Hand-over note after the visit to an indoor light-show company

The customer flies shows in theatres, hotel halls and arenas. They want a small quadcopter that is one light point of a formation. They buy a few hundred at a time, and with their partners we expect 5,000 a year.

From every seat it must look like one soft point of coloured or white light, with no bare lamps showing. Crews set the aircraft out by hand in the dark, so its heading must be plain.

Ratings asked for:
- take-off mass 120 g
- 7.4 V supply, 32 W average draw in a show
- 0.16 h of flight on a charge

Their transport cases have compartments 220 x 220 mm and 120 mm high. Their chargers take two-cell lithium packs with an XT30 plug and a JST XH balance lead. Packs are changed between flights without tools, in half a minute.

Each aircraft finds its place from the customer's ultra-wideband anchors, four to a room of 8 by 14 m, and takes commands at 2.4 GHz. Halls run from 5 to 45 °C. Aircraft land on bare floor at up to 0.4 m/s. They sometimes brush a wall or each other at about 1 m/s, and the propellers must not touch what they brush. It is sold in Europe, so it has to pass the radio tests for CE marking.

The customer will pay about €300 each, which leaves us €120 for parts and work.

Our shop and regular suppliers cover turning, milling and routing, sheet metal and stamping, 3D printing, plastic and rubber moulding, die casting, die cutting, extrusion, circuit boards with placement, wiring, and catalogue motors, batteries and fasteners.

## Design

**Weight, air and battery**

Mass drives everything, so I add it up first. A pack for the flight time weighs 44 g and four small motors 19 g. I expect about 24 g for guard and frame, 22 g for shells and battery holder, and 18 g for boards and modules. With propellers, screws and wires that makes about 138 g, over the 120 g asked. I size for 138 g: 1.35 N, or 0.34 N a rotor.

Four 80 mm propellers sweep 0.0201 m², so ideal hover power is 1.35^1.5 / √(2 × 1.2 × 0.0201) = 7.1 W. Small blades reach perhaps 45% of that ideal, which means 16 W at the shafts. With motors and drivers at 60% the battery gives 27 W. Light and electronics take 5 W, so the total is 32 W, exactly the rating. Propellers of 65 mm would make a smaller aircraft, but hover power rises by 80/65 to 33 W before any light, so they lose.

A 900 mAh two-cell pack holds 6.7 Wh. Using 80% of it gives 5.33 / 32 = 0.167 h.

With a thrust coefficient of 0.115, hover needs 14,700 rpm and 2.6 mN m a rotor. At 22,000 rpm each rotor gives 0.75 N, 2.2 times the weight in all, for 5.8 mN m. A 1204 motor of 5,000 rpm/V peaks at 6 mN m. It draws 6 / 1.9 + 0.25 = 3.4 A there, and its plug carries 3.5 A all the time, while hover takes 1.6 A. The propeller screws straight to the motor's bell, so there is no reducer. The motor's two 1.5 x 4 x 2 ball bearings carry the thrust and the rotor's unbalance.

**A light in the middle of four rotors**

A lamp ball hung under the frame is simple, but the frame shades it from the balcony. I put an egg-shaped diffuser through the middle instead, with a dome below the frame and a hood above, and lamps facing both ways.

The rotor axes stand on a 100 mm square, 70.7 mm from the centre, so blade tips come within 30.7 mm of it. With motors on top of the arms the blades would pass the hood with less than 2 mm. Hung under the arms as pushers, they pass the narrower dome with about 3 mm. The wake also leaves without striking the arms.

**Keeping walls off the blades**

Four separate rings of 46 mm radius would need 1,156 mm of hoop. One clover-shaped hoop needs about 740 mm, and its four waists are natural places for legs. Hoop, eight struts, motor pads, legs and landing ring become one moulding in PA6-GF30. At 5,000 a year the mould pays, and one piece saves joints and screws. The hoop is 3.1 wide and 2.5 deep. All its upper faces, with those of legs and ring, lie on one turned surface, where the mould can part.

At a lobe's tip an obstacle touches the hoop 7.5 mm outside the blades. I estimate 0.39 mm of give per newton there, so the blade is reached at 19 N. At 1 m/s the aircraft carries 0.07 J, which uses just that travel, so there is no margin. On the sides, where a flat wall touches, the hoop lies level with the blade tips and only 4.4 mm from them, so there it meets the blades itself, and sooner. At the lobe tips the hoop also lies about 2 mm below the blades. It fends off upright things, not a curtain that folds over it. So the hoop must stand further out, for which the case leaves 12 mm a side, and more struts must keep cloth and a neighbour's hoop off the blades at the lobes' tips. Gap, stiffness and spacing are to be worked out; each gram added costs 1.5 × 27 / 138 = 0.3 W and must be saved elsewhere.

The frame is a flat plate 2 mm thick, clamped between the guard's pads and the motors by the same sixteen screws. Carbon laminate would be about six times as stiff, but the €120 decides for phenolic laminate. Phenolic also leaves the radios unshielded. It is routed in one set-up, with 0.8 mm inside corners. Each arm is two rails and a middle rib, 7.8 mm of width in all, so I = 7.8 × 2³ / 12 = 5.2 mm⁴. At 8 GPa and full thrust, the 41 mm arm bends 0.75 × 41³ / (3 × 8000 × 5.2) = 0.4 mm. Stress at the inner end of the three strips is 0.75 × 29 / 5.2 = 4 MPa. Such laminate bears about 100 MPa, so thrust won't break it. Landings and brushes also load the arms, through the guard, and that stress is still to be worked out. Stiffness is short: with 6.6 g at its end the arm rings near 80 Hz.

**Shells that weigh little and come off**

Hood and dome are milky polypropylene, 0.8 mm thick. Polycarbonate would have to be about 1 mm to fill, and would weigh 1.2 / (0.8 × 0.9) = 1.7 times as much. The hood is a middle shell with a cap snapped in, and the cap carries a raised heading arrow. One cap hook is wider than the others and the shell has a tooth at one side, so the arrow can only point ahead.

A polycarbonate carrier under the frame takes the dome from below and the hood from above. The hood rides over two 0.6 mm detents and pulls straight off. A bayonet would hold harder, but it needs a twist against a light guard.

Air enters through a louvre of 133 mm² under the dome and two slots of 59 mm² in all at the back of the hood. It leaves by the notches under the arms. The louvre is an upright slit outside the ring of lamps, so that no lamp shows through it.

**Pack and electronics**

The pack slides from the aircraft's left into a polycarbonate cradle on the frame, and a sprung latch drops behind it. Pulling the XT30 is the off switch. Its socket hangs on a loose pigtail, so the pair is parted between the fingers and no board takes the force. Once plugged, the pair is parked in a clip on the cradle.

Three round boards hang under the frame on four M2 aluminium screws. The speed controller is nearest the motors' wires. The flight board comes next on silicone grommets, and the lower lamps are at the foot. The screw pattern is uneven, so each board fits one way. I estimate 70 to 120 Hz for the grommets, well under the rotors' 245 Hz in hover, though the arms' own 80 Hz falls inside that band.

The top board stands on the cradle's posts with four lamps and the ultra-wideband module. The module's antenna stands ahead of the pack's edge, so that no cells lie under it. The compass shares this board, 40 mm above the motor switches. Both radios are bought modules, which leaves no radio circuit of our own to develop, though the finished aircraft must still pass the CE tests.

Three phase wires run taped under each arm's rib. The two short signal harnesses hang in loose quarter turns round the stack, so that they don't bridge the grommets. No cable crosses a joint.

**Putting it together**

The frame drops into the guard and turns 45° under the pads, and then the motors go on. The board stack is built with the aircraft on its back. The carrier comes in between two legs, the harnesses are plugged, and four screws clamp cradle, frame and carrier. Top board, propellers, dome, pack and hood follow. A propeller is changed with two screws. Arrows on its hub and on the carrier show which hand belongs where.

**Against the customer's list**

- Case: met as drawn, 195 x 195 x 104 mm in 220 x 220 x 120 mm. Whether the wider guard still drops freely into 220 mm is to be checked.
- Mass 120 g: missed, about 138 g by estimate. Pack and motors are nearly half of it. A smaller pack would cut the flight, so I must ask the customer whether 138 g will do.
- 7.4 V: met, by two cells of 3.7 V. 32 W and 0.16 h: to be tested. The estimates give 32 W and 0.167 h, with almost nothing in hand.
- Brush at 1 m/s: not met by these estimates, with no margin at a lobe's tip and less travel on the sides. The wider guard is to be tested.
- Landing at 0.4 m/s: to be tested. I estimate 3.1 mm of give in the legs, and the dome hangs 3.95 mm above the floor. Somewhat above 0.5 m/s it touches.
- 5 to 45 °C: to be tested. The lamps are dimmed when their board passes 70 °C, which I expect in rooms above 40 °C. I must ask the customer whether dimmer light will do there. The 0.167 h leaves out that a pack gives less at 5 °C. It must be worked out again with the maker's figure, and may call for a larger pack.
- Even light from all sides: to be tested. No bare lamps: not shown, as the lamps aren't drawn yet. The upper ones must sit where the top board hides them from the hood's slots. Heading: the arrow fits one way only, but it is raised just 0.2 mm, so reading it in the dark is to be tested. If that fails, the cap needs a taller one.
- Anchors over 8 by 14 m, 2.4 GHz link and CE radio tests: to be tested.
- Customer's chargers: met, with XT30 and XH on the pack. Change in half a minute: no tools needed, time to be tested.
- €120: not costed. Parts and work must be added up before moulds are ordered. Phenolic laminate, one-piece guard, snap joints and catalogue motors serve it.

The arms' 80 Hz is the first thing I would measure, because it can reach the inertial sensor through the grommets. Stiffer arms or softer grommets must part the two frequencies before release.

Still to do, and not yet in the model that follows:

1. Redraw the guard, then test it on wall, neighbour and curtain: release waits for this.
2. Settle the mass with the customer: release waits for this too.
3. Settle the dimming likewise: release waits for this too.
4. Part the arms' frequency from the grommets': release waits for this too.
5. Draw the lamps, and work out the arms' stress in landings and brushes, the flight time at 5 °C and the cost.

design.py (build123d, millimetres) builds the pieces and their assembly, and ends with product, the parts list, where each made piece names the folder of its shop programs. Its other words: bodies: what moves as one, the first standing still; joins: how the copies of a body hold; joints: a tree, each at 0 in the pose drawn; cables: drawn only; order: each copy with the way it comes from, and how far; show: about six seconds of the product at work; in_place: wound, tied or threaded where it sits; yearly: how many are made in a year; spec: the ratings, loads, sizes and flows of such a product; turn: leaves its place by turning; drives: what moves each axis; balances: it walks, flies, swims or balances. Part 1 of 2:

FILE: design.py
"""Indoor formation light show quadcopter: four pusher rotors in a clover guard round an egg-shaped diffuser."""
import math

from build123d import *


# ---- Layout. The front is -y; the arms lie on the diagonals.
MOTOR_PITCH = 100
ARM_REACH = MOTOR_PITCH / math.sqrt(2)
ARM_ANGLES = (225, 135, 45, 315)  # rotors 1 to 4
SPINS = (1, -1, 1, -1)  # 1 is anticlockwise from above
BLADE_ANGLES = (37, 138, 54, 133)
Z_FRAME = 50  # underside of the frame
FRAME_T = 2
Z_DECK = Z_FRAME + FRAME_T
Z_SEAM = 85  # between middle shell and cap
DRAFT, SHUT_OFF = 0.6, 3  # on plastic, and where the mould's halves shut on each other
M2, M2_CLEAR, M2_PILOT = 2, 2.2, 1.7
BOSS_D = 4.4

# ---- Guard
LOBE_R, WAIST_R = 46, 22
HOOP_TOP = ((72.6, 44.7), (95, 41.8), (120, 35.9))  # radius and height of the hoop's upper face
HOOP_W, HOOP_DEPTH, HOOP_LAND = 3.1, 2.5, 1.3
PIP_D = 1.2
PIPS = ((15, 3.2), (67, 2.6), (74, 3.3), (81, 2.6))  # angle from the arm, depth under the hoop's top
RING_R, RING_W, RING_T, Z_RING = 31.3, 2.8, 2.5, 3
LEG_FACE = ((46, Z_RING), (54, 3.7), (60, 7), (65, 13.5), (68.6, 22.5), (71.1, 33), HOOP_TOP[0])
LEG_W, LEG_T, LEG_RIB_W = 3.3, 1.1, 1.4
LEG_BLEND = (1.2, 2.6)  # flare into ring and hoop: width a side, length
LEG_RIB = ((0, 2), (0.12, 2.4), (0.24, 3.2), (0.34, 4), (0.46, 3.2), (0.6, 2.5), (1, 2.2))  # depth along the leg
STRUT_ANGLE = 74
STRUT_FACE = ((5.5, 52.2), (20, 52.6), (32, 52.5), (39, 50.7), (42.8, 46.8), (44.3, 41.2))  # underside, from the motor's axis
STRUT_SECTION = ((0, 2.3, 1.6, 0.2), (0.3, 2.3, 1.7, 0.3), (0.8, 2.3, 1.9, 0.5), (0.9, 2.8, 2, 0.6), (1, 5.2, 2.2, 0.8))  # width, depth and spine along the strut
SPINE_W = 1
PAD_T, PAD_LOBE_R, PAD_BLEND = 2, 3.8, 1.2
HEAD_WIDE, HEAD_NARROW, HEAD_H, HEX_KEY = 4, 3.5, 1, 1.3
MOTOR_SCREW_L = 5

# ---- Frame; u runs along an arm, w across it
DECK_R, DECK_WINDOW_R, DECK_BAR_W, DECK_EYE_R = 29.3, 21.5, 4, 3.8
ROUTED_R = 0.8  # inside corners that the router leaves
ARM_ROOT, ARM_TIP = (26, 13.3), (68, 6.9)  # outer edge of a rail
RAIL_W, RIB_W = 2.5, 2.8
FORK_U, FORK_END = 42, (33.6, 9.6)  # outer edge of the Y
FORK_WINDOW = ((37.6, 0), (31, 5.6))
FORK_HOLE, FORK_HOLE_D = (31.6, 8.2), 1.2
ARM_WINDOW_END = 63
CLIP_RELIEF_D = 4
ROOT_WINDOW_U, ROOT_WINDOW = 26.2, (11, 4.4)
HARNESS_SLOT_X, HARNESS_SLOT = -24.3, (3.2, 14.4)  # passes the top board's plug
ANTENNA_SLOT_Y, ANTENNA_SLOT = -26, (11, 2.2)  # passes the antenna on its lead
XT30_Y, XT30_WINDOW = 23.2, (11.2, 6)  # passes the battery's socket on its pigtail
XT30_BRIDGE = (19, 14.5)  # the deck's ring goes round that window: width and inner edge
COAX_AT = (-4, -25.6)
BODY_SCREW_L, TOP_SCREW_L = 10, 6
BODY_SCREWS = [(-9, -22.4), (-11, 21.5), (9, -22.4), (11, 21.5)]  # unequal pairs clock the carrier and the cradle
WRAP_U, WRAP_T = (44, 59), 0.3

# ---- Shells
WALL, RIM_WALL = 0.8, 1.05
RIM_R, RIM_Z = 32.4, (-1.6, 3.5)  # skirt of the middle shell, from the deck
SHELL_SIDE = ((29.8, 4.2), (28.6, 18), (26, Z_SEAM - Z_DECK))
SHELL_MOUTH_R, SHELF_R = 24.7, 22.9
CATCH, CATCH_PLAY = 0.4, 0.15  # depth and end play of the snaps of cap and dome
DETENT, DETENT_W, DETENT_RAMP, DETENT_Z = 0.6, 6, 30, 1.5  # the hood's two detents: depth, width, slope from upright, foot of the slope over the frame's underside
SPRING_L = 17  # slot in the rim that frees the skirt at each detent
GUIDE_ANGLES, GUIDE_W, GUIDE_PLAY = (0, 16, 74, 106, 164, 196, 254, 286, 344), 1.4, 0.15  # ribs that centre the skirt and keep it round
LUG_W = 4  # baulks a middle shell that is put on back to front
CAP_SIDE = ((26, 0), (25.2, 2.6), (23, 7), (18, 13), (10, 17.6), (0, 19))
CROWN = 1.1  # wall of cap and dome under the gate
ARROW, ARROW_H = ((-2.8, -4.5), (2.8, -4.5), (0, -10.5)), 0.2
HOOK_W, HOOK_L = 8, 2.8
CAP_HOOKS = ((45, HOOK_W), (135, HOOK_W), (225, 13), (315, HOOK_W))  # angle and width; the wide one passes only its own gap, so that the arrow points ahead
SHELF_GAP = 19  # at the front for the top board's nose, at the back for the air
HOOD_VENTS, HOOD_VENT = (74, 106), (11.4, 2.6)  # air inlets at the back, under the cap's rim and below the upper lamps: angles; width and depth
BAND_R, BAND_H = 29.4, 6.5
CARRIER_R, CARRIER_WALL = 30.45, 1.2
UPSTAND_H, POST_H, ARM_NOTCH_W = 1.9, 4.3, 26.6
LEAD_NOTCH = (14, 2.4)  # passes a motor's plug, and lets the rotor draw air out of the dome
SPIN_ARROW, SPIN_ARROW_Z = (5, 2.6, 0.2), -4.3  # under each arm: the way that its propeller passes
STOP_ANGLES, STOP_R, CARRIER_RIB = (0, 180), 26.5, 1.4  # ribs that stop the dome's rim
POINT_COVER = (3.8, 1.8)  # round the points of the body screws
DOME_SIDE = ((27.6, 0), (27.2, -11.5), (25.3, -24.5), (21.5, -34), (14, -39.8), (0, -41.6))
Z_DOME = Z_FRAME - BAND_H + CARRIER_WALL - CATCH_PLAY
LOUVRE_R, LOUVRE_H = 16, 1.8  # the dome's air inlet: an upright slit that faces the axis and lies outside the ring of lamps, so that no lamp shows through it
LOUVRE_POLE = DOME_SIDE[-1][1] + 1  # the dome's middle is flatter than its side, and keeps clear of the floor when the legs give
LOUVRE_RIBS, LOUVRE_RIB = 24, (1.8, 1.1)  # they carry the dome's middle: number; length and width
PLAY = 0.1
SKIRT_R = RIM_R - RIM_WALL
RIB_DEPTH = Z_FRAME - Z_DOME - HOOK_L - CATCH_PLAY

# ---- Motor 1204, from its mounting face downward
MOTOR_D, MOTOR_H, MOTOR_CIRCLE = 15.5, 9.8, 9
BASE_T, BASE_LOBE_R, BASE_TAB = 2, 2, (6.4, 3.2)
TUBE_D, SHAFT_D, SHAFT_END = 5, 1.5, 13.4
BEARING_D, BEARING_W, BEARING_RACE_D, BEARING_Z = 4, 2, 2.3, (0.8, 5.6)
STATOR_D, STACK_H, STACK_Z, TEETH = 12, 4, 3.3, 9
YOKE_R, TOOTH_W, SHOE_T, SLOT_GAP = 3.2, 1.1, 0.5, 0.9
COIL_R, COIL_W, COIL_END = (3.8, 5.3), 2.6, 0.7
POLES, MAGNET_R, MAGNET_ARC = 12, (6.2, 6.9), 25
FLUX_RING_Z = (3, 7.3)
BELL_BOSS_D, BELL_WEB = 7.2, (8.3, 9.1)

# ---- Propeller, from its seat downward
PROP_D, PROP_HUB_D, PROP_HUB_H, PROP_SCREW_SPAN, PROP_SCREW_L = 80, 9.2, 4.5, 5, 6  # the screws end 0.7 short of the motor's bearing tube
HUB_CORE, HUB_CORE_R = (3, 1.7, 3.3), 2.7
HUB_ARROW, HUB_ARROW_H = ((-1.2, -2.2), (-1.2, -4), (1.4, -3.1)), 0.3  # the way that it turns
BLADE = (  # radius, chord, angle, thickness, sweep, height of the chord's middle
    (2.2, 4.4, 32, 1.9, 0, -2), (5, 5.8, 32, 1.7, 0, -2), (9, 8.6, 30, 1.4, 0, -1.5), (14, 10.6, 26, 1.3, 0, -1.2),
    (20, 10.2, 20, 1.2, 0.3, -1.1), (27, 8.5, 16, 1.1, 0.6, -1), (33, 6.9, 13, 1, 0.8, -0.9), (37, 5.4, 12, 0.9, 0.6, -0.8), (PROP_D / 2, 2.4, 11, 0.8, -0.2, -0.8))
BLADE_EDGE = 0.6  # blunt edges that the melt can fill

# ---- Board stack under the frame
BOARD_R, ESC_T, BOARD_T, TOP_BOARD_R = 21.5, 1, 0.8, 21
STACK_HOLES = [(18, 0), (0, 17), (-18, 0), (2, -18)]  # uneven, so that each board fits one way only
STANDOFF_L, HEX_AF, NUT_H, STACK_SCREW_L = 6, 4, 1.6, 25
SUNK_HEAD_D, SUNK_HEAD_LAND, SUNK_BY = 3.8, 0.3, 0.1  # DIN 965 M2
COUNTERSINK_D = SUNK_HEAD_D + 2 * (SUNK_HEAD_LAND + SUNK_BY)
SPACER_D, SPACER_L, SLEEVE_D, SLEEVE_L = 5, 4, 3, 4
GROMMET_D, GROMMET_HOLE, GROMMET_WALL, GROMMET_EAR_R = 6, 5, 0.5, 4  # flanges, hole in the flight board, wall, and the board's ear round the hole
GROMMET_TRAVEL = 0.8  # up or down, until the grommet's neck meets a spacer
BELLOWS_D, BELLOWS_Z = 7.3, (2.2, 2.8, 4.2)  # inside; top of the collar, bottom and top of the bulge
Z_ESC = Z_FRAME - STANDOFF_L - ESC_T
Z_SLEEVE = Z_ESC - SPACER_L - SLEEVE_L
Z_FLIGHT = Z_SLEEVE + (SLEEVE_L - BOARD_T) / 2
Z_LED = Z_SLEEVE - SPACER_L - BOARD_T
PIGTAIL_HOLES, PIGTAIL_HOLE_D = [(-4, 19.2), (4, 19.2)], 1.4  # plus and minus, each side of the rear stack screw
AIR_HOLE_D = 11  # in the middle of the LED board
RADIO, RADIO_JACK = (18, 14.3, 3.2), (-6, -4.4)
UWB, UWB_Y, UWB_ANTENNA = (23, 13, 2.9), -11, (6, 8, 1.2)  # the module points ahead, where its antenna stands out beyond the pack
NOSE_R, NOSE_W = 23.7, 15  # bare laminate under the antenna, which keeps the hood off it
MODULE_T = 0.8

# ---- Connectors: ways, pitch, width, back and mouth from the footprint's origin, height
MOTOR_PLUG = (3, 1.5, 8.2, 2.8, 3.3, 2)  # Molex Pico-Lock 1.5
WIDE_PLUG = (10, 1, 12, 1.7, 2.6, 2.9)  # JST SH
NARROW_PLUG = (4, 1, 6, 1.7, 2.6, 2.9)  # JST SH
TOP_PLUG = (12, 1, 14, 1.7, 2.6, 2.9)  # JST SH
PLUG_TAIL, PLUG_DEPTH, PLUG_GRIP = 1.4, 3, 0.04
SOCKET_R = 17
ESC_LINK_ANGLES, LED_LINK_ANGLES = (225, 315), (315, 405)  # upper and lower end: each harness runs a quarter turn round the stack
TOP_LINK_ANGLE, TOP_LINK_R = 135, 16.6
TOP_SOCKET_R = 15
XT30, XT30_PITCH = (10.2, 5.2, 10.5), 5  # XT30 standard
XT30_GRIP, XT30_BOOT, XT30_DEPTH = 4.4, 4, 6
BALANCE_PLUG, BALANCE_PITCH = (4.1, 7.5, 9.8), 2.5  # JST XH, three ways

# ---- Battery and cradle, from the deck
BATTERY = (38, 30, 20)  # largest sizes; a pack may be 1 less each way
BATTERY_LEAD_X, BATTERY_LEAD_Z = (18, 16.2), 2.6  # plus and minus
BALANCE_LEAD_X, BALANCE_AT = 15.4, (4, 8.5)
LINER_X, LINER_W, LINER_T = (-19.2, 21), 29, 0.2
BATTERY_TOP = LINER_T + BATTERY[2]
CRADLE_T, CRADLE_WALL, CRADLE_FRONT, BATTERY_PLAY = 1.2, 1.1, 14.2, 0.2
FOAM, FOAM_CORNER, FOAM_X, FOAM_GAP = (8, 20, 5), 2, -13, 3.5  # squeezed 1.5 by the largest pack, 0.5 by the smallest
ROOF_Z = BATTERY_TOP + 0.6
EAR_W = 6.4
BACK_ARCH, BACK_ARCH_Y = (10, 17), 7.5
SIDE_ARCH_H, SIDE_ARCHES = 16, ((-16.6, 4.4, 1), (-16.3, 5, -1), (-3.4, 4.4, -1), (3.4, 4.4, -1))  # middle, width and side
CLIP_Y, CLIP_X, CLIP_W, CLIP_T, CLIP_CATCH = 20.4, 6.1, 3, 1, 0.4  # the mated XT30 lies on two ribs, under two hooks
COMB_SLOT, COMB_T, COMB_H, COMB_Y = 1.4, 1.2, 3, (22.4, 23.8)  # pinches the pigtail's two wires, and keeps them off the frame's edges
LATCH_W, LATCH_T, LATCH_ROOT, LATCH_SLIT = 16, 1.8, -4, 1.2
LATCH_CATCH, LATCH_HOOK_W, LATCH_NOSE = 2.5, 10, 6
POSTS, POST_D, POST_TOP = [(0, 12.8), (-11, -12.8), (11, -12.8)], 4, 32
M2_TAP_DRILL, POST_THREAD, POST_LEAD_IN = 1.6, 7, 2.6
Z_TOP_BOARD = Z_DECK + POST_TOP
FIN_Y, FIN_T, FIN_W, FIN_H = -23.5, 1.4, 11, 16
ANTENNA, ANTENNA_Z = (10, 12, 0.2), 3.5

ON_Z = (Align.CENTER, Align.CENTER, Align.MIN)
UNDER_Z = (Align.CENTER, Align.CENTER, Align.MAX)


def polar(radius, angle, z=0, across=0):
    """A point at a radius and angle, moved across the radius to the left."""
    return Vector(radius, across, z).rotate(Axis.Z, angle)


def between(rows, t):
    """The sizes at t, from rows (t, size, ...)."""
    a, b = next((a, b) for a, b in zip(rows, rows[1:]) if t <= b[0] + 1e-9)
    return [p + (q - p) * (t - a[0]) / (b[0] - a[0]) for p, q in zip(a[1:], b[1:])]


def outline(points, plane=Plane.XZ):
    """A flat face through corner points."""
    return plane * Face(Wire.make_polygon(points))


def curve(points, tangents=None):
    """A smooth line through (radius, height) points, in the XZ plane."""
    return Edge.make_spline([Vector(r, 0, z) for r, z in points], tangents and [Vector(r, 0, z) for r, z in tangents])


def across(path, t):
    """The plane square to a path in XZ: x along -Y, y to the right of the way."""
    return Plane(path.position_at(t), x_dir=(0, -1, 0), z_dir=path.tangent_at(t))


# ---------------------------------------------------------------- guard
def hoop_height(radius):
    return sum(z * math.prod((radius - q) / (r - q) for q, _ in HOOP_TOP if q != r) for r, z in HOOP_TOP)


def guard_bowl(reach=170, top=80):
    """The room above ring, legs and hoop, whose upper faces all lie on one turned surface."""
    with BuildPart() as bowl:
        with BuildSketch(Plane.XZ):
            with BuildLine():
                Spline(LEG_FACE, tangents=((1, 0), (0.1, 1)))
                ThreePointArc(HOOP_TOP)
                Polyline(HOOP_TOP[-1], (reach, HOOP_TOP[-1][1]), (reach, top), (0, top), (0, Z_RING), LEG_FACE[0])
            make_face()
        revolve(axis=Axis.Z)
    return bowl.part.rotate(Axis.Z, 20)


def hoop_quarter(steps=36):
    """From the tip of one lobe through the waist on +x to the next tip; it stands proud of the bowl."""
    half = MOTOR_PITCH / 2
    waist_x = half + math.sqrt((LOBE_R + WAIST_R) ** 2 - half ** 2)
    turn = math.atan2(half, waist_x - half)
    waist, lobe = WAIST_R * turn, LOBE_R * (turn + math.pi / 4)
    sections = []
    for k in range(steps + 1):
        s = (waist + lobe) * (2 * k / steps - 1)
        side = math.copysign(1, s)
        angle = -abs(s) / WAIST_R if abs(s) < waist else (abs(s) - waist) / LOBE_R - turn
        out = Vector(math.cos(angle), side * math.sin(angle))
        at = Vector(waist_x, 0) - out * WAIST_R if abs(s) < waist else Vector(half, side * half) + out * LOBE_R
        place = lambda n, z: at + out * n + Vector(0, 0, hoop_height(at.length) + z)
        w = HOOP_W / 2
        inner, outer = place(0.15 - w, 0.6 - HOOP_DEPTH), place(w - 0.08, -HOOP_LAND)
        belly = Edge.make_spline([inner, place(-0.5, -HOOP_DEPTH), place(0.7, 0.5 - HOOP_DEPTH), outer], parameters=[0, 1, 2, 3])
        sections.append(Wire([belly, *Wire.make_polygon([outer, place(w, 1), place(-w - 0.05, 1), inner], close=False).edges()]))
    return Solid.make_loft(sections)


def leg(steps=20, proud=1):
    """A strip with a rib outside, from the ring up to the waist on +x, that flares into both; it stands proud of the bowl."""
    face = curve(LEG_FACE, ((1, 0), (0.1, 1)))
    path = Wire([Edge.make_line((RING_R, 0, Z_RING), face @ 0), face, Edge.make_line(face @ 1, face @ 1 + (face % 1) * proud)])
    sections, (flare, run), ends = [], LEG_BLEND, [k / steps / 4 for k in range(8)]
    for t in ends + [k / steps for k in range(2, steps - 1)] + [1 - t for t in ends[::-1]]:
        depth, = between(LEG_RIB, t)
        clear = min(t * path.length - RING_W / 3, (1 - t) * path.length - proud - 0.6 * HOOP_DEPTH)  # of ring and hoop
        half = LEG_W / 2 + flare * min(max(1 - clear / run, 0), 1) ** 2
        side = [(half + 0.15, 0.6), (half - 0.25, -LEG_T), (LEG_RIB_W / 2, -LEG_T - 0.2), (LEG_RIB_W / 2 - 0.3, -depth)]
        plane = across(path, t)
        sections.append(Wire.make_polygon([plane.from_local_coords((x, -y)) for x, y in side + [(-x, y) for x, y in side[::-1]]]))
    return Solid.make_loft(sections)


def strut(sunk=0, steps=24):
    """An arch along +x from a motor's pad to its flared foot, flat below and round above, with a spine along its back."""
    path, sections = curve(STRUT_FACE), []
    for k in range(steps + 1):
        width, depth, spine = between(STRUT_SECTION, k / steps)
        plane, w = across(path, k / steps), width / 2
        place = lambda x, y: plane.from_local_coords((x, -y))
        flanks = [[place(side * w, 0.3), place(side * (0.7 * w + 0.3 * SPINE_W / 2), 0.7 * depth), place(side * SPINE_W / 2, depth)] for side in (1, -1)]
        ridge = Wire.make_polygon([flanks[0][-1], place(0.3 * SPINE_W, depth + spine), place(-0.3 * SPINE_W, depth + spine), flanks[1][-1]], close=False)
        sole = Wire.make_polygon([flanks[1][0], place(-w * (1.04 + sunk / 8), -sunk), place(w * (1.04 + sunk / 8), -sunk), flanks[0][0]], close=False)
        right, left = (Edge.make_spline(points, parameters=[0, 1, 2]) for points in (flanks[0], flanks[1][::-1]))
        sections.append(Wire([right, *ridge.edges(), left, *sole.edges()]))
    return Solid.make_loft(sections)


MOTOR_PLACES = [Rot(0, 0, angle) * Pos(ARM_REACH, 0, 0) for angle in ARM_ANGLES]  # x points outward along the arm
STRUT_PLACES = [place * Rot(0, 0, side * STRUT_ANGLE) for place in MOTOR_PLACES for side in (1, -1)]
OUTER_SCREWS = [polar(MOTOR_CIRCLE / 2, angle) for angle in (45, -45)]
INNER_SCREWS = [polar(MOTOR_CIRCLE / 2, angle) for angle in (135, -135)]


def clover(lobe_radius, blend):
    """Four lobes round the motor's screws."""
    with BuildSketch() as lobes:
        Rectangle(MOTOR_CIRCLE * 0.8, MOTOR_CIRCLE * 0.8)
        with Locations(OUTER_SCREWS + INNER_SCREWS):
            Circle(lobe_radius)
        fillet([v for v in lobes.vertices() if min(abs(v.X), abs(v.Y)) < 1e-6 or math.hypot(v.X, v.Y) < MOTOR_CIRCLE / 2], blend)
    return lobes.sketch


def guard_pad():
    with BuildPart() as pad:
        extrude(clover(PAD_LOBE_R, PAD_BLEND), PAD_T)
        fillet(pad.edges().group_by(Axis.Z)[-1], 0.5)
        with Locations((0, 0, PAD_T)):
            for screws, head in ((OUTER_SCREWS, HEAD_WIDE), (INNER_SCREWS, HEAD_NARROW)):
                with Locations(screws):
                    CounterBoreHole(M2_CLEAR / 2, head / 2 + PLAY, HEAD_H)
    return pad.part


def guard_cage():
    """Ring, legs, hoop and pips before the bowl trims them."""
    with BuildPart() as cage:
        with BuildSketch(Plane.XZ) as section:
            with Locations((RING_R, Z_RING - RING_T)):
                Trapezoid(RING_W + 0.2, RING_T + 1, 86, rotation=180, align=(Align.CENTER, Align.MAX))
            fillet(section.vertices().group_by(Axis.Y)[0], 0.7)
        revolve(axis=Axis.Z)
        for piece in (hoop_quarter(), leg()):
            with PolarLocations(0, 4):
                add(piece)
        spots = [((place * Pos(polar(LOBE_R + 0.4, side * angle))).position, depth) for angle, depth in PIPS for place in MOTOR_PLACES for side in (1, -1)]
        add([Solid.make_cone(PIP_D / 2 - 0.15, PIP_D / 2 + 0.1, depth - 0.8, Plane((at.X, at.Y, hoop_height(at.length) - depth))) for at, depth in spots])
        split(bisect_by=Plane.XY)  # flat feet
    return cage.part


def make_guard():
    bowl = guard_bowl()
    with BuildPart() as bridge:  # one pad with its two struts
        with Locations(MOTOR_PLACES[0]):
            with PolarLocations(0, 2, -STRUT_ANGLE, 2 * STRUT_ANGLE, endpoint=True):
                add(strut())
        add(bowl, mode=Mode.INTERSECT)
        with Locations(Pos(0, 0, Z_DECK) * MOTOR_PLACES[0]):
            add(guard_pad())
    with BuildPart() as guard:
        add(guard_cage())
        add(bowl, mode=Mode.SUBTRACT)
        with PolarLocations(0, 4):
            add(bridge.part)
    return guard.part


# ---------------------------------------------------------------- frame
def rail_edge(u):
    return between((ARM_ROOT, ARM_TIP), u)[0]


def arm_outline():
    with BuildSketch() as arm:
        Polygon((ARM_ROOT[0], -ARM_ROOT[1]), (ARM_TIP[0], -ARM_TIP[1]), ARM_TIP, ARM_ROOT, align=None)
        with Locations((ARM_REACH, 0)):
            add(clover(PAD_LOBE_R, PAD_BLEND))
            Circle(CLIP_RELIEF_D / 2, mode=Mode.SUBTRACT)
            with Locations(OUTER_SCREWS + INNER_SCREWS):
                Circle(M2_CLEAR / 2, mode=Mode.SUBTRACT)
        with BuildSketch(mode=Mode.SUBTRACT) as windows:
            Polygon((FORK_U, RIB_W / 2), (ARM_WINDOW_END, RIB_W / 2), (ARM_WINDOW_END, rail_edge(ARM_WINDOW_END) - RAIL_W), FORK_END, align=None)
            mirror(about=Plane.XZ)
            tip, (u, w) = FORK_WINDOW
            Polygon(tip, (u, w), (u, -w), align=None)
            fillet(windows.vertices(), ROUTED_R)
        with Locations(FORK_HOLE, (FORK_HOLE[0], -FORK_HOLE[1])):
            Circle(FORK_HOLE_D / 2, mode=Mode.SUBTRACT)
    return arm.sketch


def corners(wire):
    """The vertices at which a wire is not smooth."""
    ways = lambda v: [e.tangent_at(0 if (e @ 0 - Vector(v)).length < 1e-4 else 1) for e in wire.edges() if min((e @ t - Vector(v)).length for t in (0, 1)) < 1e-4]
    return [v for v in wire.vertices() if Vector.cross(*ways(v)).length > 0.05]


def frame_outline():
    with BuildSketch() as plate:
        with PolarLocations(0, 4, 45):
            add(arm_outline())
        Circle(DECK_R)
        fillet([v for v in corners(plate.face().outer_wire()) if math.hypot(v.X, v.Y) < FORK_U], ROUTED_R)
        with BuildSketch(mode=Mode.SUBTRACT) as windows:
            Circle(DECK_WINDOW_R)
            with PolarLocations(0, 2, 0, 180):
                Rectangle(2 * DECK_R, DECK_BAR_W, mode=Mode.SUBTRACT)
            with Locations([Location((x, y), math.degrees(math.atan2(y, x))) for x, y in STACK_HOLES]):
                Circle(DECK_EYE_R, mode=Mode.SUBTRACT)
                Rectangle(DECK_R, 2 * DECK_EYE_R, align=(Align.MIN, Align.CENTER), mode=Mode.SUBTRACT)
            with Locations((0, XT30_BRIDGE[1])):
                Rectangle(XT30_BRIDGE[0], DECK_R, align=(Align.CENTER, Align.MIN), mode=Mode.SUBTRACT)
            fillet([v for face in windows.faces() for v in corners(face.outer_wire())], ROUTED_R)
        with PolarLocations(ROOT_WINDOW_U, 4, 45):
            SlotOverall(*ROOT_WINDOW, rotation=90, mode=Mode.SUBTRACT)
        for at, size in (((HARNESS_SLOT_X, 0), HARNESS_SLOT), ((0, ANTENNA_SLOT_Y), ANTENNA_SLOT), ((0, XT30_Y), XT30_WINDOW)):
            with Locations(at):
                RectangleRounded(*size, ROUTED_R, mode=Mode.SUBTRACT)
        with Locations(BODY_SCREWS):
            Circle(M2_CLEAR / 2, mode=Mode.SUBTRACT)
    return plate.sketch


def make_frame():
    with BuildPart() as frame:
        extrude(frame_outline(), FRAME_T)
        with Locations([(x, y, FRAME_T) for x, y in STACK_HOLES]):  # two of the stack's screws lie under the battery's liner, two beside it
            CounterSinkHole(M2_CLEAR / 2, COUNTERSINK_D / 2, counter_sink_angle=90)
    return frame.part


# ---------------------------------------------------------------- shells
def sector(face, width):
    """A section turned about z, between two parallel sides a width apart, centred on +x."""
    return Solid.revolve(face, 60, Axis.Z).rotate(Axis.Z, -30) & Solid.make_box(50, width, 100, Plane((0, -width / 2, -50)))


def closed_side(side):
    """The side of a shell that closes level on its axis."""
    return curve(side, ((-0.03, math.copysign(1, side[-1][1])), (-1, 0)))


def inward(line, steps=16, end_wall=WALL):
    """Points one wall inside a shell's side."""
    wall = lambda t: math.copysign(WALL + (end_wall - WALL) * t ** 4 * (5 - 4 * t), (line @ 1 - line @ 0).Z)
    return [((line @ t).X - wall(t) * (line % t).Z, (line @ t).Z + wall(t) * (line % t).X) for t in (k / steps for k in range(steps + 1))]


def bowl_section(side):
    """The wall of a closed shell whose rim lies on z = 0."""
    line = closed_side(side)
    start = line % 0
    inner = [(side[0][0] - WALL / abs(start.Z), 0), *inward(line, end_wall=CROWN)[1:-1], (0, side[-1][1] - math.copysign(CROWN, side[-1][1]))]
    with BuildSketch(Plane.XZ) as section:
        with BuildLine():
            for points in (side, inner):
                Spline(points, tangents=((start.X, start.Z), (-1, 0)))
            Line(side[0], inner[0])
            Line(side[-1], inner[-1])
        make_face()
    return section.sketch


def turned_body(side):
    """The solid inside a shell's side, closed flat at z = 0."""
    closing = Wire.make_polygon([(0, 0, side[-1][1]), (0, 0, 0), (side[0][0], 0, 0)], close=False)
    return Solid.revolve(Face(Wire([closed_side(side), *closing.edges()])), 360, Axis.Z)


CAP_HOOK_R = SHELL_MOUTH_R - PLAY


def make_cap():
    r, ledge = CAP_HOOK_R, -WALL - CATCH_PLAY
    hook = outline([(r - WALL, -HOOK_L), (r, -HOOK_L), (r + PLAY + CATCH, ledge - 0.4), (r + PLAY + CATCH, ledge), (r, ledge), (r, 0),
                    (r + 0.9, 0), (r - 0.2, 3.2), (r - WALL - 0.1, 4.8)])
    skin = Pos(0, 0, ARROW_H) * turned_body(CAP_SIDE) - Pos(0, 0, -WALL / 2) * turned_body(CAP_SIDE)
    arrow = Solid.extrude(outline(ARROW, Plane.XY.offset(CAP_SIDE[-1][1] - 5)), (0, 0, 6)) & skin
    with BuildPart() as cap:
        revolve(bowl_section(CAP_SIDE), Axis.Z)
        for angle, width in CAP_HOOKS:
            add(sector(hook, width).rotate(Axis.Z, angle))
        add(arrow)  # shows the heading
    return cap.part


# The hood pulls straight off: at front and back a bead of the skirt rides over a barb of the carrier (5 N on each, 14 N of pull); a pinch of 10 N leaves them half engaged.
BARB_R = SKIRT_R - PLAY
BEAD_R = BARB_R - DETENT
DETENT_RISE = (DETENT + PLAY) / math.tan(math.radians(DETENT_RAMP))
BEAD_Z = DETENT_Z - FRAME_T  # the bead's crest, from the deck
BARB_Z, BARB_W = DETENT_Z + DETENT_RISE * DETENT / (DETENT + PLAY) + 0.05, DETENT_W + 2  # the barb's crest, from the frame's underside


def hood_vents():
    """Notches in the middle shell's mouth."""
    (width, depth), (r, top) = HOOD_VENT, SHELL_SIDE[-1]
    notch = drafted(SHELF_R - 1, r + 3, -width / 2, width / 2, top - depth, top + 1, -math.tan(math.radians(SHUT_OFF)))
    return [notch.rotate(Axis.Z, angle) for angle in HOOD_VENTS]


def make_middle_shell():
    (low, high), top, inner = RIM_Z, SHELL_SIDE[-1], inward(curve(SHELL_SIDE), 2)
    skirt, ledge, crest = SKIRT_R, top[1] - WALL, BEAD_Z
    bead = outline([(skirt + 0.5, low), (skirt - 0.2, low), (BEAD_R, crest - 0.3), (BEAD_R, crest), (skirt, crest + DETENT_RISE), (skirt + 0.5, crest + DETENT_RISE)])
    window = outline([(skirt - RIM_WALL, high - 2), (skirt, high - 2), (skirt + 0.05, high + 2), (skirt - RIM_WALL - 0.05, high + 2)])
    baulk = outline([(DECK_R + 0.3, 0), (skirt + 0.3, 0), (skirt + 0.3, high - 0.5), (DECK_R + 0.2, high - 0.5)])
    with BuildPart() as shell:
        with BuildSketch(Plane.XZ) as section:
            with BuildLine():
                Spline(SHELL_SIDE)
                Polyline(top, (SHELL_MOUTH_R + 0.3, top[1]), (SHELL_MOUTH_R, top[1] - 0.3), (SHELL_MOUTH_R, ledge), (top[0] - 0.8, ledge))
                Spline((top[0] - 0.8, ledge), inner[1], inner[0])
                Polyline(inner[0], (inner[0][0] + 0.2, high - RIM_WALL), (skirt - 0.02, high - RIM_WALL), (skirt + 0.03, low), (RIM_R + 0.03, low), (RIM_R - 0.03, high), (SHELL_SIDE[0][0] + 0.6, high))
                TangentArc((SHELL_SIDE[0][0] + 0.6, high), SHELL_SIDE[0], tangent=(-1, 0.15))
            make_face()
            fillet(section.vertices().sort_by_distance((RIM_R, high, 0))[0], 0.6)
        revolve(axis=Axis.Z)
        with PolarLocations(RIM_R - 2, 4, 45):  # notches that sit on the arms
            Box(10, ARM_NOTCH_W, 5, align=UNDER_Z, mode=Mode.SUBTRACT)
        with PolarLocations(0, 2, 90):
            add(sector(window, SPRING_L), mode=Mode.SUBTRACT)  # the mould reaches each bead through this slot
            add(sector(bead, DETENT_W))
        with BuildSketch(Plane.XY.offset(ledge)):  # shelves between the cap's hooks, which stop a cap that is turned wrong
            Circle(top[0] - WALL + 0.15)
            Circle(SHELF_R, mode=Mode.SUBTRACT)
            Rectangle(SHELF_GAP, 2 * RIM_R, mode=Mode.SUBTRACT)
            for angle, width in CAP_HOOKS:
                with PolarLocations(SHELL_MOUTH_R, 1, angle):
                    Rectangle(8, width + 6 * PLAY, mode=Mode.SUBTRACT)
        extrude(amount=WALL)
        add(sector(baulk, WALL))
        add(hood_vents(), mode=Mode.SUBTRACT)
    return shell.part


CARRIER_BORE = BAND_R - CARRIER_WALL + 0.05
RIB_ANGLES = [*STOP_ANGLES, *(math.degrees(math.atan2(y, x)) for x, y in BODY_SCREWS)]


def rib_reliefs():
    """The room under the carrier's ribs and through its lip: the dome's rim and barbs pass there at any angle."""
    relief = drafted(STOP_R, CARRIER_BORE + 0.06, -CARRIER_RIB / 2 - 0.15, CARRIER_RIB / 2 + 0.15, -RIB_DEPTH, -BAND_H - 1, -LEAN)
    return [relief.rotate(Axis.Z, angle) for angle in RIB_ANGLES]


def make_carrier():
    lip, inner, seat, pilot = DOME_SIDE[0][0] + PLAY, CARRIER_BORE, CARRIER_WALL - BAND_H, DECK_R + PLAY
    guide, crest = SKIRT_R - GUIDE_PLAY, BARB_Z
    barb = outline([(pilot + 0.02, 0), (CARRIER_R, 0), (CARRIER_R, crest - DETENT_RISE), (BARB_R, crest), (BARB_R, crest + 0.15), (CARRIER_R - 0.1, POST_H), (pilot + 0.1, POST_H)])
    rib = outline([(pilot + 0.02, -CARRIER_WALL), (guide - 0.02, -CARRIER_WALL), (guide, 0), (guide - 0.02, UPSTAND_H - 0.7), (CARRIER_R - 0.1, UPSTAND_H), (pilot + 0.1, UPSTAND_H)])
    lug = outline([(pilot + 0.02, 0), (guide, 0), (guide - 0.05, POST_H), (pilot + 0.1, POST_H)])
    with BuildPart() as carrier:
        revolve(outline([(lip + 0.4, -BAND_H), (BAND_R - 0.3, -BAND_H), (BAND_R - 0.05, 0.3 - BAND_H), (BAND_R + 0.03, -CARRIER_WALL), (CARRIER_R, -CARRIER_WALL),
                         (CARRIER_R, UPSTAND_H), (pilot + 0.05, UPSTAND_H), (pilot, 0), (inner + 0.06, 0), (inner, seat), (lip, seat), (lip, 0.6 - BAND_H)]), Axis.Z)
        with PolarLocations(0, 2, 90):
            add(sector(barb, BARB_W))
        add([sector(rib, GUIDE_W).rotate(Axis.Z, angle) for angle in GUIDE_ANGLES])
        add(sector(lug, LUG_W).rotate(Axis.Z, 180))
        with PolarLocations(CARRIER_R, 4, 45):  # the upstand centres the frame and opens for its arms
            Box(12, ARM_NOTCH_W, POST_H, align=ON_Z, mode=Mode.SUBTRACT)
        with BuildSketch(Plane.XY.offset(seat)):  # screw bosses on ribs
            for x, y in BODY_SCREWS:
                with Locations(Location((x, y), math.degrees(math.atan2(y, x)))):
                    Circle(BOSS_D / 2)
                    Rectangle(inner + 0.5 - math.hypot(x, y), CARRIER_RIB, align=(Align.MIN, Align.CENTER))
            with Locations([Location(polar(STOP_R + 0.1, angle), angle) for angle in STOP_ANGLES]):
                Rectangle(inner + 0.4 - STOP_R, CARRIER_RIB, align=(Align.MIN, Align.CENTER))
        extrude(amount=-seat, taper=DRAFT)
        add(rib_reliefs(), mode=Mode.SUBTRACT)
        with Locations([(x, y, seat) for x, y in BODY_SCREWS]):
            Cylinder(POINT_COVER[0] / 2, POINT_COVER[1], align=UNDER_Z)
            Cone(M2_PILOT / 2, M2_PILOT / 2 - 0.03, POINT_COVER[1], align=UNDER_Z, mode=Mode.SUBTRACT)
        with Locations(BODY_SCREWS):
            Cone(M2_PILOT / 2 - 0.03, M2_PILOT / 2 + 0.03, -seat, align=UNDER_Z, mode=Mode.SUBTRACT)
            Cone(M2_PILOT / 2 - 0.1, M2_CLEAR / 2, 0.4, align=UNDER_Z, mode=Mode.SUBTRACT)
        with PolarLocations(BAND_R, 4, 45):  # ways for the motor leads
            Box(6, LEAD_NOTCH[0], 2 * LEAD_NOTCH[1], mode=Mode.SUBTRACT)
        for angle, way in zip(ARM_ANGLES, SPINS):
            with BuildSketch(Plane(polar(BAND_R + SPIN_ARROW[2] / 2, angle, SPIN_ARROW_Z), x_dir=polar(-way, angle + 90), z_dir=polar(-1, angle))):
                Triangle(a=SPIN_ARROW[1], b=SPIN_ARROW[0], c=SPIN_ARROW[0], rotation=-90)
            extrude(amount=CARRIER_WALL / 2)
    return carrier.part


def louvre_lip():
    """The height of the dome's inner face at the louvre."""
    inner = inward(closed_side(DOME_SIDE), 64, CROWN)
    return between(inner[::-1], LOUVRE_R)[0]


def louvre_room(depth=0):
    """The room inside the louvre, under a depth in the wall of the dome's middle (0 outside, 1 inside); the middle rises from the pole to the slit's upper edge."""
    floor, lip, lean = DOME_SIDE[-1][1] - 1, louvre_lip(), math.tan(math.radians(SHUT_OFF))
    side = lambda z: (LOUVRE_R - lean * (z - lip), z)
    edge = side(lip + LOUVRE_H + depth * 1.25 * WALL)
    with BuildPart() as room:
        with BuildSketch(Plane.XZ):
            with BuildLine():
                TangentArc((0, LOUVRE_POLE + depth * CROWN), edge, tangent=(1, 0))
                Polyline(edge, side(floor), (0, floor), (0, LOUVRE_POLE + depth * CROWN))
            make_face()
        revolve(axis=Axis.Z)
    return room.part


def make_dome():
    r, middle, hollow = DOME_SIDE[0][0], louvre_room(1), louvre_room()
    spigot = outline([(r - WALL + 0.02, 0), (r - 0.02, 0), (r - 0.04, HOOK_L - 0.4), (r - 0.2, HOOK_L), (r - WALL + 0.08, HOOK_L)])
    barb = outline([(r - 0.3, CATCH_PLAY), (r + PLAY + CATCH, CATCH_PLAY), (r + PLAY + CATCH, 0.6), (r - 0.3, HOOK_L)])
    with BuildPart() as dome:
        revolve(bowl_section(DOME_SIDE), Axis.Z)
        revolve(spigot, Axis.Z)
        with PolarLocations(0, 4):
            add(sector(barb, HOOK_W))
        add(middle)
        add(hollow, mode=Mode.SUBTRACT)
        with BuildSketch(Plane.XY.offset(louvre_lip() - 0.3)):
            with PolarLocations(LOUVRE_R, LOUVRE_RIBS, 180 / LOUVRE_RIBS):
                Rectangle(*LOUVRE_RIB)
        extrude(amount=LOUVRE_H + 0.6)
    return dome.part


# ---------------------------------------------------------------- battery cradle
TUNNEL_BACK, TUNNEL_Y = -BATTERY[0] / 2 - 2 * BATTERY_PLAY, BATTERY[1] / 2 + BATTERY_PLAY
ROOF_TOP = ROOF_Z + CRADLE_T
FOAM_SEAT_Z = BATTERY_TOP + FOAM_GAP
CLIP_BACK, CLIP_FRONT, CLIP_FLOOR = CLIP_Y - XT30[1] / 2, CLIP_Y + XT30[1] / 2, ROOF_Z - XT30[0]
CLIP_TIP = CLIP_FRONT + 4 * CLIP_CATCH
COMB_X = (COMB_SLOT + COMB_T) / 2
LEAN = math.tan(math.radians(DRAFT))


def drafted(x0, x1, y0, y1, z0, z1, lean=LEAN):
    """A block with these sizes at z0 that narrows toward z1."""
    d = lean * abs(z1 - z0)
    ends = [[(x0 + e, y0 + e, z), (x1 - e, y0 + e, z), (x1 - e, y1 - e, z), (x0 + e, y1 - e, z)] for e, z in ((0, z0), (d, z1))]
    return Solid.make_loft([Wire.make_polygon(end) for end in ends], ruled=True)


def foam_seat(wall=0):
    """The hollow in the roof that takes the foam; with a wall, the hump round it."""
    x, y = (size / 2 + 0.3 + wall for size in FOAM[:2])
    return drafted(FOAM_X - x, FOAM_X + x, -y, y, FOAM_SEAT_Z + wall, ROOF_Z, -LEAN)


def cradle_tunnel():
    """The battery's room, with the foam's seat, arches in the sides and two beside the back stop."""
    reach = TUNNEL_Y + CRADLE_T + 0.5
    arches = [drafted(x - width / 2, x + width / 2, min(0, side * reach), max(0, side * reach), SIDE_ARCH_H, -1, -LEAN) for x, width, side in SIDE_ARCHES]
    arches += [drafted(2 * TUNNEL_BACK, 0, y - BACK_ARCH[0] / 2, y + BACK_ARCH[0] / 2, BACK_ARCH[1], -1, -LEAN) for y in (BACK_ARCH_Y, -BACK_ARCH_Y)]
    return drafted(TUNNEL_BACK, 2 * CRADLE_FRONT, -TUNNEL_Y, TUNNEL_Y, ROOF_Z, -1, -LEAN).fuse(foam_seat(), *arches)


def plug_clip():
    """On the cradle's rear wall: two ribs and two hooks between which the mated XT30 is parked, and the comb for its pigtail."""
    wall, half = TUNNEL_Y + CRADLE_T / 2, 2 * COMB_X + COMB_T / 2
    hook = outline([(wall, ROOF_Z), (CLIP_FRONT, ROOF_Z), (CLIP_FRONT + CLIP_CATCH / 2, ROOF_Z - CLIP_CATCH), (CLIP_FRONT + 1.5 * CLIP_CATCH, ROOF_Z - CLIP_CATCH),
                    (CLIP_TIP, ROOF_Z + 0.2), (CLIP_TIP, ROOF_Z + CLIP_T), (wall, ROOF_Z + CLIP_T)], Plane.YZ)
    with BuildPart() as clip:
        add(drafted(-half, half, CLIP_Y, XT30_Y + XT30_WINDOW[1] / 2, 0, COMB_H))
        with BuildSketch():
            with Locations([(x, y - COMB_SLOT / 2) for x, y in zip((-COMB_X, COMB_X), COMB_Y)]):
                SlotOverall(XT30_WINDOW[1], COMB_SLOT, rotation=90, align=(Align.MIN, Align.CENTER))
        extrude(amount=COMB_H, mode=Mode.SUBTRACT)
        with Locations((-2 * COMB_X, 0), (2 * COMB_X, 0)):
            add(drafted(-COMB_T / 2, COMB_T / 2, wall, CLIP_Y + 1, 0, CLIP_FLOOR))
            add(drafted(-COMB_T / 2 + LEAN * CLIP_FLOOR, COMB_T / 2 - LEAN * CLIP_FLOOR, wall, CLIP_BACK, CLIP_FLOOR, ROOF_Z - 2))
        with Locations((-CLIP_X, 0), (CLIP_X, 0)):
            add(extrude(hook, CLIP_W / 2, both=True, mode=Mode.PRIVATE))
    return clip.part


def latch_pocket():
    """Cores the latch's hook out from above, so that its ramp stays smooth for the pouch."""
    start, inside, top, catch = BATTERY[0] / 2, LATCH_HOOK_W / 2 - CRADLE_T, ROOF_Z + LATCH_T, BATTERY_TOP - LATCH_CATCH
    end = start + LATCH_NOSE
    floor = outline([(start, top), (start, catch + CRADLE_T), (end, ROOF_Z + CRADLE_T), (end, top)])
    return drafted(start + CRADLE_T, end - CRADLE_T, -inside, inside, top, catch) & extrude(floor, inside, both=True, mode=Mode.PRIVATE)


def make_cradle():
    side, back, hook = TUNNEL_Y + CRADLE_WALL + LEAN * ROOF_TOP, TUNNEL_BACK - CRADLE_WALL - LEAN * ROOF_TOP, BATTERY[0] / 2
    catch = BATTERY_TOP - LATCH_CATCH
    with BuildPart() as cradle:
        add(drafted(back, CRADLE_FRONT, -side, side, 0, ROOF_TOP))
        fillet(cradle.edges().group_by(Axis.Z)[-1].group_by(Axis.X)[0] + cradle.edges().group_by(Axis.Z)[-1].filter_by(Axis.X), 0.8)
        add(foam_seat(CRADLE_T))
        with BuildSketch():  # ears
            for x, y in BODY_SCREWS:
                with Locations((x, y - math.copysign(EAR_W / 2, y))):
                    SlotCenterToCenter(EAR_W, EAR_W - 0.6, rotation=90)
        extrude(amount=CRADLE_T)
        add(drafted(-FIN_W / 2, FIN_W / 2, FIN_Y - FIN_T, FIN_Y, 0, FIN_H))  # antenna fin and its web
        add(drafted(-CRADLE_T / 2, CRADLE_T / 2, FIN_Y - 0.7, -TUNNEL_Y, 0, FIN_H / 2))
        add(plug_clip())
        add(cradle_tunnel(), mode=Mode.SUBTRACT)
        with BuildSketch(Plane.XY.offset(ROOF_Z)):  # the latch's tongue grows out of the foam's hump and narrows to its hook
            root, end = FOAM_X + FOAM[0] / 2 + CRADLE_T, hook + LATCH_NOSE
            half = [(root, LATCH_W / 2), (CRADLE_FRONT, LATCH_W / 2), (hook, LATCH_HOOK_W / 2), (end, LATCH_HOOK_W / 2)]
            Polygon(*[(x, -y) for x, y in half], *half[::-1], align=None)
        extrude(amount=LATCH_T)
        with BuildSketch(Plane.XY.offset(ROOF_Z)):  # slits beside the latch, round at its root
            with Locations([(CRADLE_FRONT, y * (LATCH_W + LATCH_SLIT) / 2) for y in (1, -1)]):
                SlotOverall(2 * (CRADLE_FRONT - LATCH_ROOT), LATCH_SLIT)
        extrude(amount=2 * CRADLE_T, mode=Mode.SUBTRACT)
        ramp = outline([(hook, ROOF_Z), (hook + 0.03, catch), (hook + 0.8, catch), (end, ROOF_Z)])
        extrude(ramp, LATCH_HOOK_W / 2, both=True)  # lifted too far, it stops on the top board
        add(latch_pocket(), mode=Mode.SUBTRACT)
        with Locations([(x, y, POST_TOP) for x, y in POSTS]):  # posts of the top board, tapped M2 for nylon screws
            Cone(POST_D / 2 + 0.1, POST_D / 2 - 0.1, POST_TOP - ROOF_TOP, align=UNDER_Z)
            Cylinder(M2_TAP_DRILL / 2, POST_TOP - ROOF_Z, align=UNDER_Z, mode=Mode.SUBTRACT)
            Cylinder(M2 / 2, POST_THREAD, align=UNDER_Z, mode=Mode.SUBTRACT)
            Cone(M2 / 2 - 0.1, POST_LEAD_IN / 2, (POST_LEAD_IN - M2) / 2 + 0.1, align=UNDER_Z, mode=Mode.SUBTRACT)
        with Locations(BODY_SCREWS):
            Cylinder(M2_CLEAR / 2, CRADLE_T, align=ON_Z, mode=Mode.SUBTRACT)
    return cradle.part


def make_battery_liner():
    """Keeps the pouch off the laminate's edges, the screws and the warm air from below."""
    with BuildPart() as liner:
        with BuildSketch():
            RectangleRounded(LINER_X[1] - LINER_X[0], LINER_W, FOAM_CORNER)
        extrude(amount=LINER_T)
    return liner.part


def make_foam_pad():
    with BuildPart() as pad:
        with BuildSketch():
            RectangleRounded(FOAM[0], FOAM[1], FOAM_CORNER)
        extrude(amount=FOAM[2])
    return pad.part


def make_battery():
    with BuildPart() as pack:
        Box(*BATTERY, align=ON_Z)
        fillet(pack.edges().filter_by(Axis.X), 2)
        chamfer(pack.edges().group_by(Axis.X)[0], 1)
    return pack.part

def make_balance_plug():
    """The pack's three cell leads end here, for the charger; they come in from -y."""
    with BuildPart() as housing:
        Box(*BALANCE_PLUG, align=(Align.MIN, Align.MIN, Align.CENTER))
        with Locations([(BALANCE_PLUG[0] / 2, BALANCE_PLUG[1], k * BALANCE_PITCH) for k in (-1, 0, 1)]):
            Box(1, BALANCE_PLUG[1], 1, mode=Mode.SUBTRACT)
    return housing.part


def make_antenna():
    with BuildPart() as antenna:
        with BuildSketch():
            RectangleRounded(ANTENNA[0], ANTENNA[1], 1, align=(Align.CENTER, Align.MIN))
        extrude(amount=ANTENNA[2])
        with Locations((COAX_AT[0], 1.5, ANTENNA[2])):  # soldered feed
            Box(1.4, 2.4, 1, align=ON_Z)
    return antenna.part


# ---------------------------------------------------------------- propellers
def blade_station(row, hand):
    """Trailing and leading edge of one section of the blade on +x, and half the land that blunts them, square to the chord."""
    radius, chord, angle, _, sweep, height = row
    middle, half = Vector(radius, hand * sweep, height), Vector(0, hand * math.cos(math.radians(angle)), math.sin(math.radians(angle))) * chord / 2
    return middle - half, middle + half, Vector(hand, 0, 0).cross(half).normalized() * BLADE_EDGE / 2


def blade(hand):
    sections = []
    for row in BLADE:
        trail, lead, land = blade_station(row, hand)
        camber, thickness, up = 0.03 * row[1], row[3], Vector(0, 0, 1)
        skins = [Edge.make_spline([trail + land * way, trail + (lead - trail) * 0.6 + up * (camber + way * thickness / 2), lead + land * way], parameters=[0, 0.6, 1]) for way in (1, -1)]
        sections.append(Wire([skins[0], Edge.make_line(lead + land, lead - land), skins[1], Edge.make_line(trail - land, trail + land)]))
    return Solid.make_loft(sections)


def propeller(hand):
    with BuildPart() as prop:
        Cone(PROP_HUB_D / 2, PROP_HUB_D / 2 - 0.05, PROP_HUB_H, align=UNDER_Z)
        with PolarLocations(0, 2):
            add(blade(hand))
        Cylinder(SHAFT_D / 2 + 0.02, PROP_HUB_H, align=UNDER_Z, mode=Mode.SUBTRACT)  # standard face: 1.5 shaft, two M2 at 5 mm
        Cone(SHAFT_D / 2 - 0.1, SHAFT_D / 2 + 0.2, 0.3, align=UNDER_Z, mode=Mode.SUBTRACT)
        with PolarLocations(PROP_SCREW_SPAN / 2, 2):
            Cylinder(M2_CLEAR / 2, PROP_HUB_H, align=UNDER_Z, mode=Mode.SUBTRACT)
        with BuildSketch():  # cored out from the seat
            with PolarLocations(HUB_CORE_R, 2, 90):
                SlotOverall(*HUB_CORE[:2], rotation=90)
        extrude(amount=-HUB_CORE[2], taper=1, mode=Mode.SUBTRACT)
        extrude(outline(HUB_ARROW, Plane.XY.offset(-PROP_HUB_H)), HUB_ARROW_H, dir=(0, 0, 1), mode=Mode.SUBTRACT)
    return prop.part


def make_propeller_ccw():
    return propeller(1)


def make_propeller_cw():
    with BuildPart() as prop:
        add(mirror(propeller(1), Plane.XZ, mode=Mode.PRIVATE))
    return prop.part


# ---------------------------------------------------------------- motor, bought as a unit
def ring(outside, bore, top, bottom):
    """A plain ring between two depths under z = 0."""
    with BuildPart() as part:
        with BuildSketch(Plane.XY.offset(-bottom)):
            Circle(outside / 2)
            Circle(bore / 2, mode=Mode.SUBTRACT)
        extrude(amount=bottom - top)
    return part.part


def make_motor_base():
    with BuildPart() as base:
        extrude(clover(BASE_LOBE_R, 0.5), -BASE_T)
        Box(BASE_TAB[0], BASE_TAB[1], BASE_T - 0.6, align=(Align.MAX, Align.CENTER, Align.MAX))  # holds the three leads
        Cylinder(TUBE_D / 2, BEARING_Z[1] + BEARING_W, align=UNDER_Z)
        Cylinder(BEARING_D / 2 - 0.4, MOTOR_H, align=UNDER_Z, mode=Mode.SUBTRACT)
        Cylinder(BEARING_D / 2, BEARING_Z[0] + BEARING_W, align=UNDER_Z, mode=Mode.SUBTRACT)
        with Locations((0, 0, -BEARING_Z[1])):
            Cylinder(BEARING_D / 2, BEARING_W, align=UNDER_Z, mode=Mode.SUBTRACT)
        with Locations(OUTER_SCREWS + INNER_SCREWS):  # standard face: four M2 on a 9 mm circle
            Cylinder(M2 / 2, BASE_T, align=UNDER_Z, mode=Mode.SUBTRACT)
    return base.part


def make_motor_stator():
    with BuildPart() as stator:
        with BuildSketch(Plane.XY.offset(-STACK_Z)):
            Circle(STATOR_D / 2)
            Circle(STATOR_D / 2 - SHOE_T, mode=Mode.SUBTRACT)
            with PolarLocations(STATOR_D / 2, TEETH, 180 / TEETH):
                Rectangle(2, SLOT_GAP, mode=Mode.SUBTRACT)
            Circle(YOKE_R)
            with PolarLocations(0, TEETH):
                Rectangle(STATOR_D / 2 - SHOE_T / 2, TOOTH_W, align=(Align.MIN, Align.CENTER))
            Circle(TUBE_D / 2, mode=Mode.SUBTRACT)
        extrude(amount=-STACK_H)
    return stator.part


def make_motor_winding():
    with BuildPart() as coil:
        with BuildSketch(Plane.YZ.offset(COIL_R[0])):
            with Locations((0, -STACK_Z - STACK_H / 2)):
                RectangleRounded(COIL_W, STACK_H + 2 * COIL_END, 1)
                Rectangle(TOOTH_W, STACK_H, mode=Mode.SUBTRACT)
        extrude(amount=COIL_R[1] - COIL_R[0])
    with BuildPart() as winding:
        with PolarLocations(0, TEETH):
            add(coil.part)
        add(ring(2 * COIL_R[0] + 0.6, 2 * YOKE_R, STACK_Z - 0.5, STACK_Z - 0.1))  # jumpers from coil to coil
    return winding.part


def make_bearing_outer_ring():
    return ring(BEARING_D, BEARING_RACE_D + 0.1, 0, BEARING_W)


def make_bearing_inner_ring():
    return ring(BEARING_RACE_D, SHAFT_D, 0, BEARING_W)


def make_motor_clip():
    with BuildPart() as clip:
        add(ring(BEARING_D - 1, SHAFT_D - 0.4, BEARING_Z[0] - 0.4, BEARING_Z[0] - 0.1))
        with Locations((0, 0, 0.1 - BEARING_Z[0])):
            Box(BEARING_D, 0.8, 0.3, align=(Align.MIN, Align.CENTER, Align.MIN), mode=Mode.SUBTRACT)
        add(ring(BEARING_RACE_D, SHAFT_D, BEARING_Z[0] - 0.1, BEARING_Z[0]))  # its shim
    return clip.part


def make_motor_shaft():
    with BuildPart() as shaft:
        with Locations((0, 0, -0.1)):
            Cylinder(SHAFT_D / 2, SHAFT_END, align=UNDER_Z)
        chamfer(shaft.edges().group_by(Axis.Z)[0], 0.2)
        add(ring(BEARING_D, SHAFT_D - 0.4, BEARING_Z[0] - 0.4, BEARING_Z[0] - 0.1), mode=Mode.SUBTRACT)
    return shaft.part


def make_motor_flux_ring():
    return ring(MOTOR_D, 2 * MAGNET_R[1], *FLUX_RING_Z)


def make_motor_magnet():
    with BuildPart() as magnet:
        revolve(outline([(MAGNET_R[0], -STACK_Z), (MAGNET_R[1], -STACK_Z), (MAGNET_R[1], -STACK_Z - STACK_H), (MAGNET_R[0], -STACK_Z - STACK_H)]), Axis.Z, MAGNET_ARC)
    return magnet.part


def make_motor_bell():
    collar, rim, boss = BEARING_Z[1] + BEARING_W, FLUX_RING_Z[1], BELL_BOSS_D / 2
    with BuildPart() as bell:
        revolve(outline([(SHAFT_D / 2, -collar), (BEARING_RACE_D / 2, -collar), (BEARING_RACE_D / 2, -collar - 0.2), (boss, -collar - 0.2), (boss, -BELL_WEB[0]),
                         (MAGNET_R[0] - 0.2, -BELL_WEB[0]), (MAGNET_R[0] + 0.3, -rim), (MOTOR_D / 2 - 0.2, -rim), (MAGNET_R[0], -BELL_WEB[1]),
                         (boss + 0.6, -BELL_WEB[1]), (boss + 0.3, -MOTOR_H), (SHAFT_D / 2, -MOTOR_H)]), Axis.Z)
        with BuildSketch(Plane.XY.offset(-MOTOR_H)):  # air windows
            with PolarLocations(MAGNET_R[0] - 1, 6, 30):
                SlotOverall(3.4, 1.5, rotation=90)
        extrude(amount=MOTOR_H - rim, mode=Mode.SUBTRACT)
        with PolarLocations(PROP_SCREW_SPAN / 2, 2):
            Cylinder(M2 / 2, MOTOR_H, align=UNDER_Z, mode=Mode.SUBTRACT)
    return bell.part


# ---------------------------------------------------------------- boards and what stands on them
def disc_board(radius, thickness, holes, ears=None):
    with BuildPart() as board:
        with BuildSketch() as shape:
            Circle(radius)
            if ears:
                add(ears)
                fillet(corners(shape.face().outer_wire()), 1)
            for places, d in holes:
                with Locations(places):
                    Circle(d / 2, mode=Mode.SUBTRACT)
        extrude(amount=thickness)
    return board.part


def make_speed_controller():
    return disc_board(BOARD_R, ESC_T, [(STACK_HOLES, M2_CLEAR), (PIGTAIL_HOLES, PIGTAIL_HOLE_D)])


def make_flight_board():
    with BuildSketch() as ears:
        with Locations(STACK_HOLES):
            Circle(GROMMET_EAR_R)
    return disc_board(BOARD_R, BOARD_T, [(STACK_HOLES, GROMMET_HOLE)], ears.sketch)


def make_led_board():
    return disc_board(BOARD_R, BOARD_T, [(STACK_HOLES, M2_CLEAR), ([(0, 0)], AIR_HOLE_D)])


def make_top_board():
    with BuildSketch() as nose:
        Circle(NOSE_R)
        Rectangle(NOSE_W, 2 * NOSE_R, align=(Align.CENTER, Align.MAX), mode=Mode.INTERSECT)
    return disc_board(TOP_BOARD_R, BOARD_T, [(POSTS, M2_CLEAR)], nose.sketch)


def make_radio_module():
    with BuildPart() as module:
        Box(RADIO[0], RADIO[1], MODULE_T, align=ON_Z)
        with Locations((0, 0, MODULE_T)):
            Box(RADIO[0] - 2.3, RADIO[1] - 2, RADIO[2] - MODULE_T, align=ON_Z)  # shield
            with Locations(RADIO_JACK):
                Box(5, 5, RADIO[2], align=ON_Z, mode=Mode.SUBTRACT)
                Cylinder(1, 1.25, align=ON_Z)  # U.FL jack
    return module.part


def make_coax_plug():
    with BuildPart() as plug:
        Cylinder(1.45, 2, align=ON_Z)
        with Locations((0, 0, 1.4)):
            Box(1.6, 3.4, 1.2, align=(Align.CENTER, Align.MAX, Align.CENTER))
        Cylinder(1, 0.85, align=ON_Z, mode=Mode.SUBTRACT)
    return plug.part


def make_uwb_module():
    with BuildPart() as module:
        Box(UWB[0], UWB[1], MODULE_T, align=ON_Z)
        with Locations((-4, 0, MODULE_T)):
            Box(13.5, UWB[1] - 2, UWB[2] - MODULE_T, align=ON_Z)  # shield
        with Locations((UWB[0] / 2 - 3.5, 0, MODULE_T)):
            Box(*UWB_ANTENNA, align=ON_Z)  # ceramic antenna
    return module.part


def keyway(kind, x, oversize=0):
    """The keyed section of a connector's pocket and tongue."""
    half, height = (kind[2] + oversize) / 2 - 0.7, kind[5]
    return outline([(-half, 0.35), (half, 0.35), (half, height - 0.85), (half - 0.5, height - 0.35), (0.5 - half, height - 0.35), (-half, height - 0.85)], Plane.YZ.offset(x))


def socket(kind):
    """Mouth toward +x."""
    _, _, width, back, mouth, height = kind
    with BuildPart() as housing:
        with Locations(((mouth - back) / 2, 0)):
            Box(back + mouth, width, height, align=ON_Z)
        extrude(keyway(kind, mouth), PLUG_DEPTH, dir=(-1, 0, 0), mode=Mode.SUBTRACT)
    return housing.part


def plug(kind):
    _, _, width, _, mouth, height = kind
    with BuildPart() as housing:
        extrude(keyway(kind, mouth, PLUG_GRIP), PLUG_DEPTH, dir=(-1, 0, 0))
        chamfer(housing.edges().group_by(Axis.X)[0], 0.3)
        with Locations((mouth + PLUG_TAIL / 2, 0, height / 2)):
            Box(PLUG_TAIL, width - 1, height - 0.2)
    return housing.part
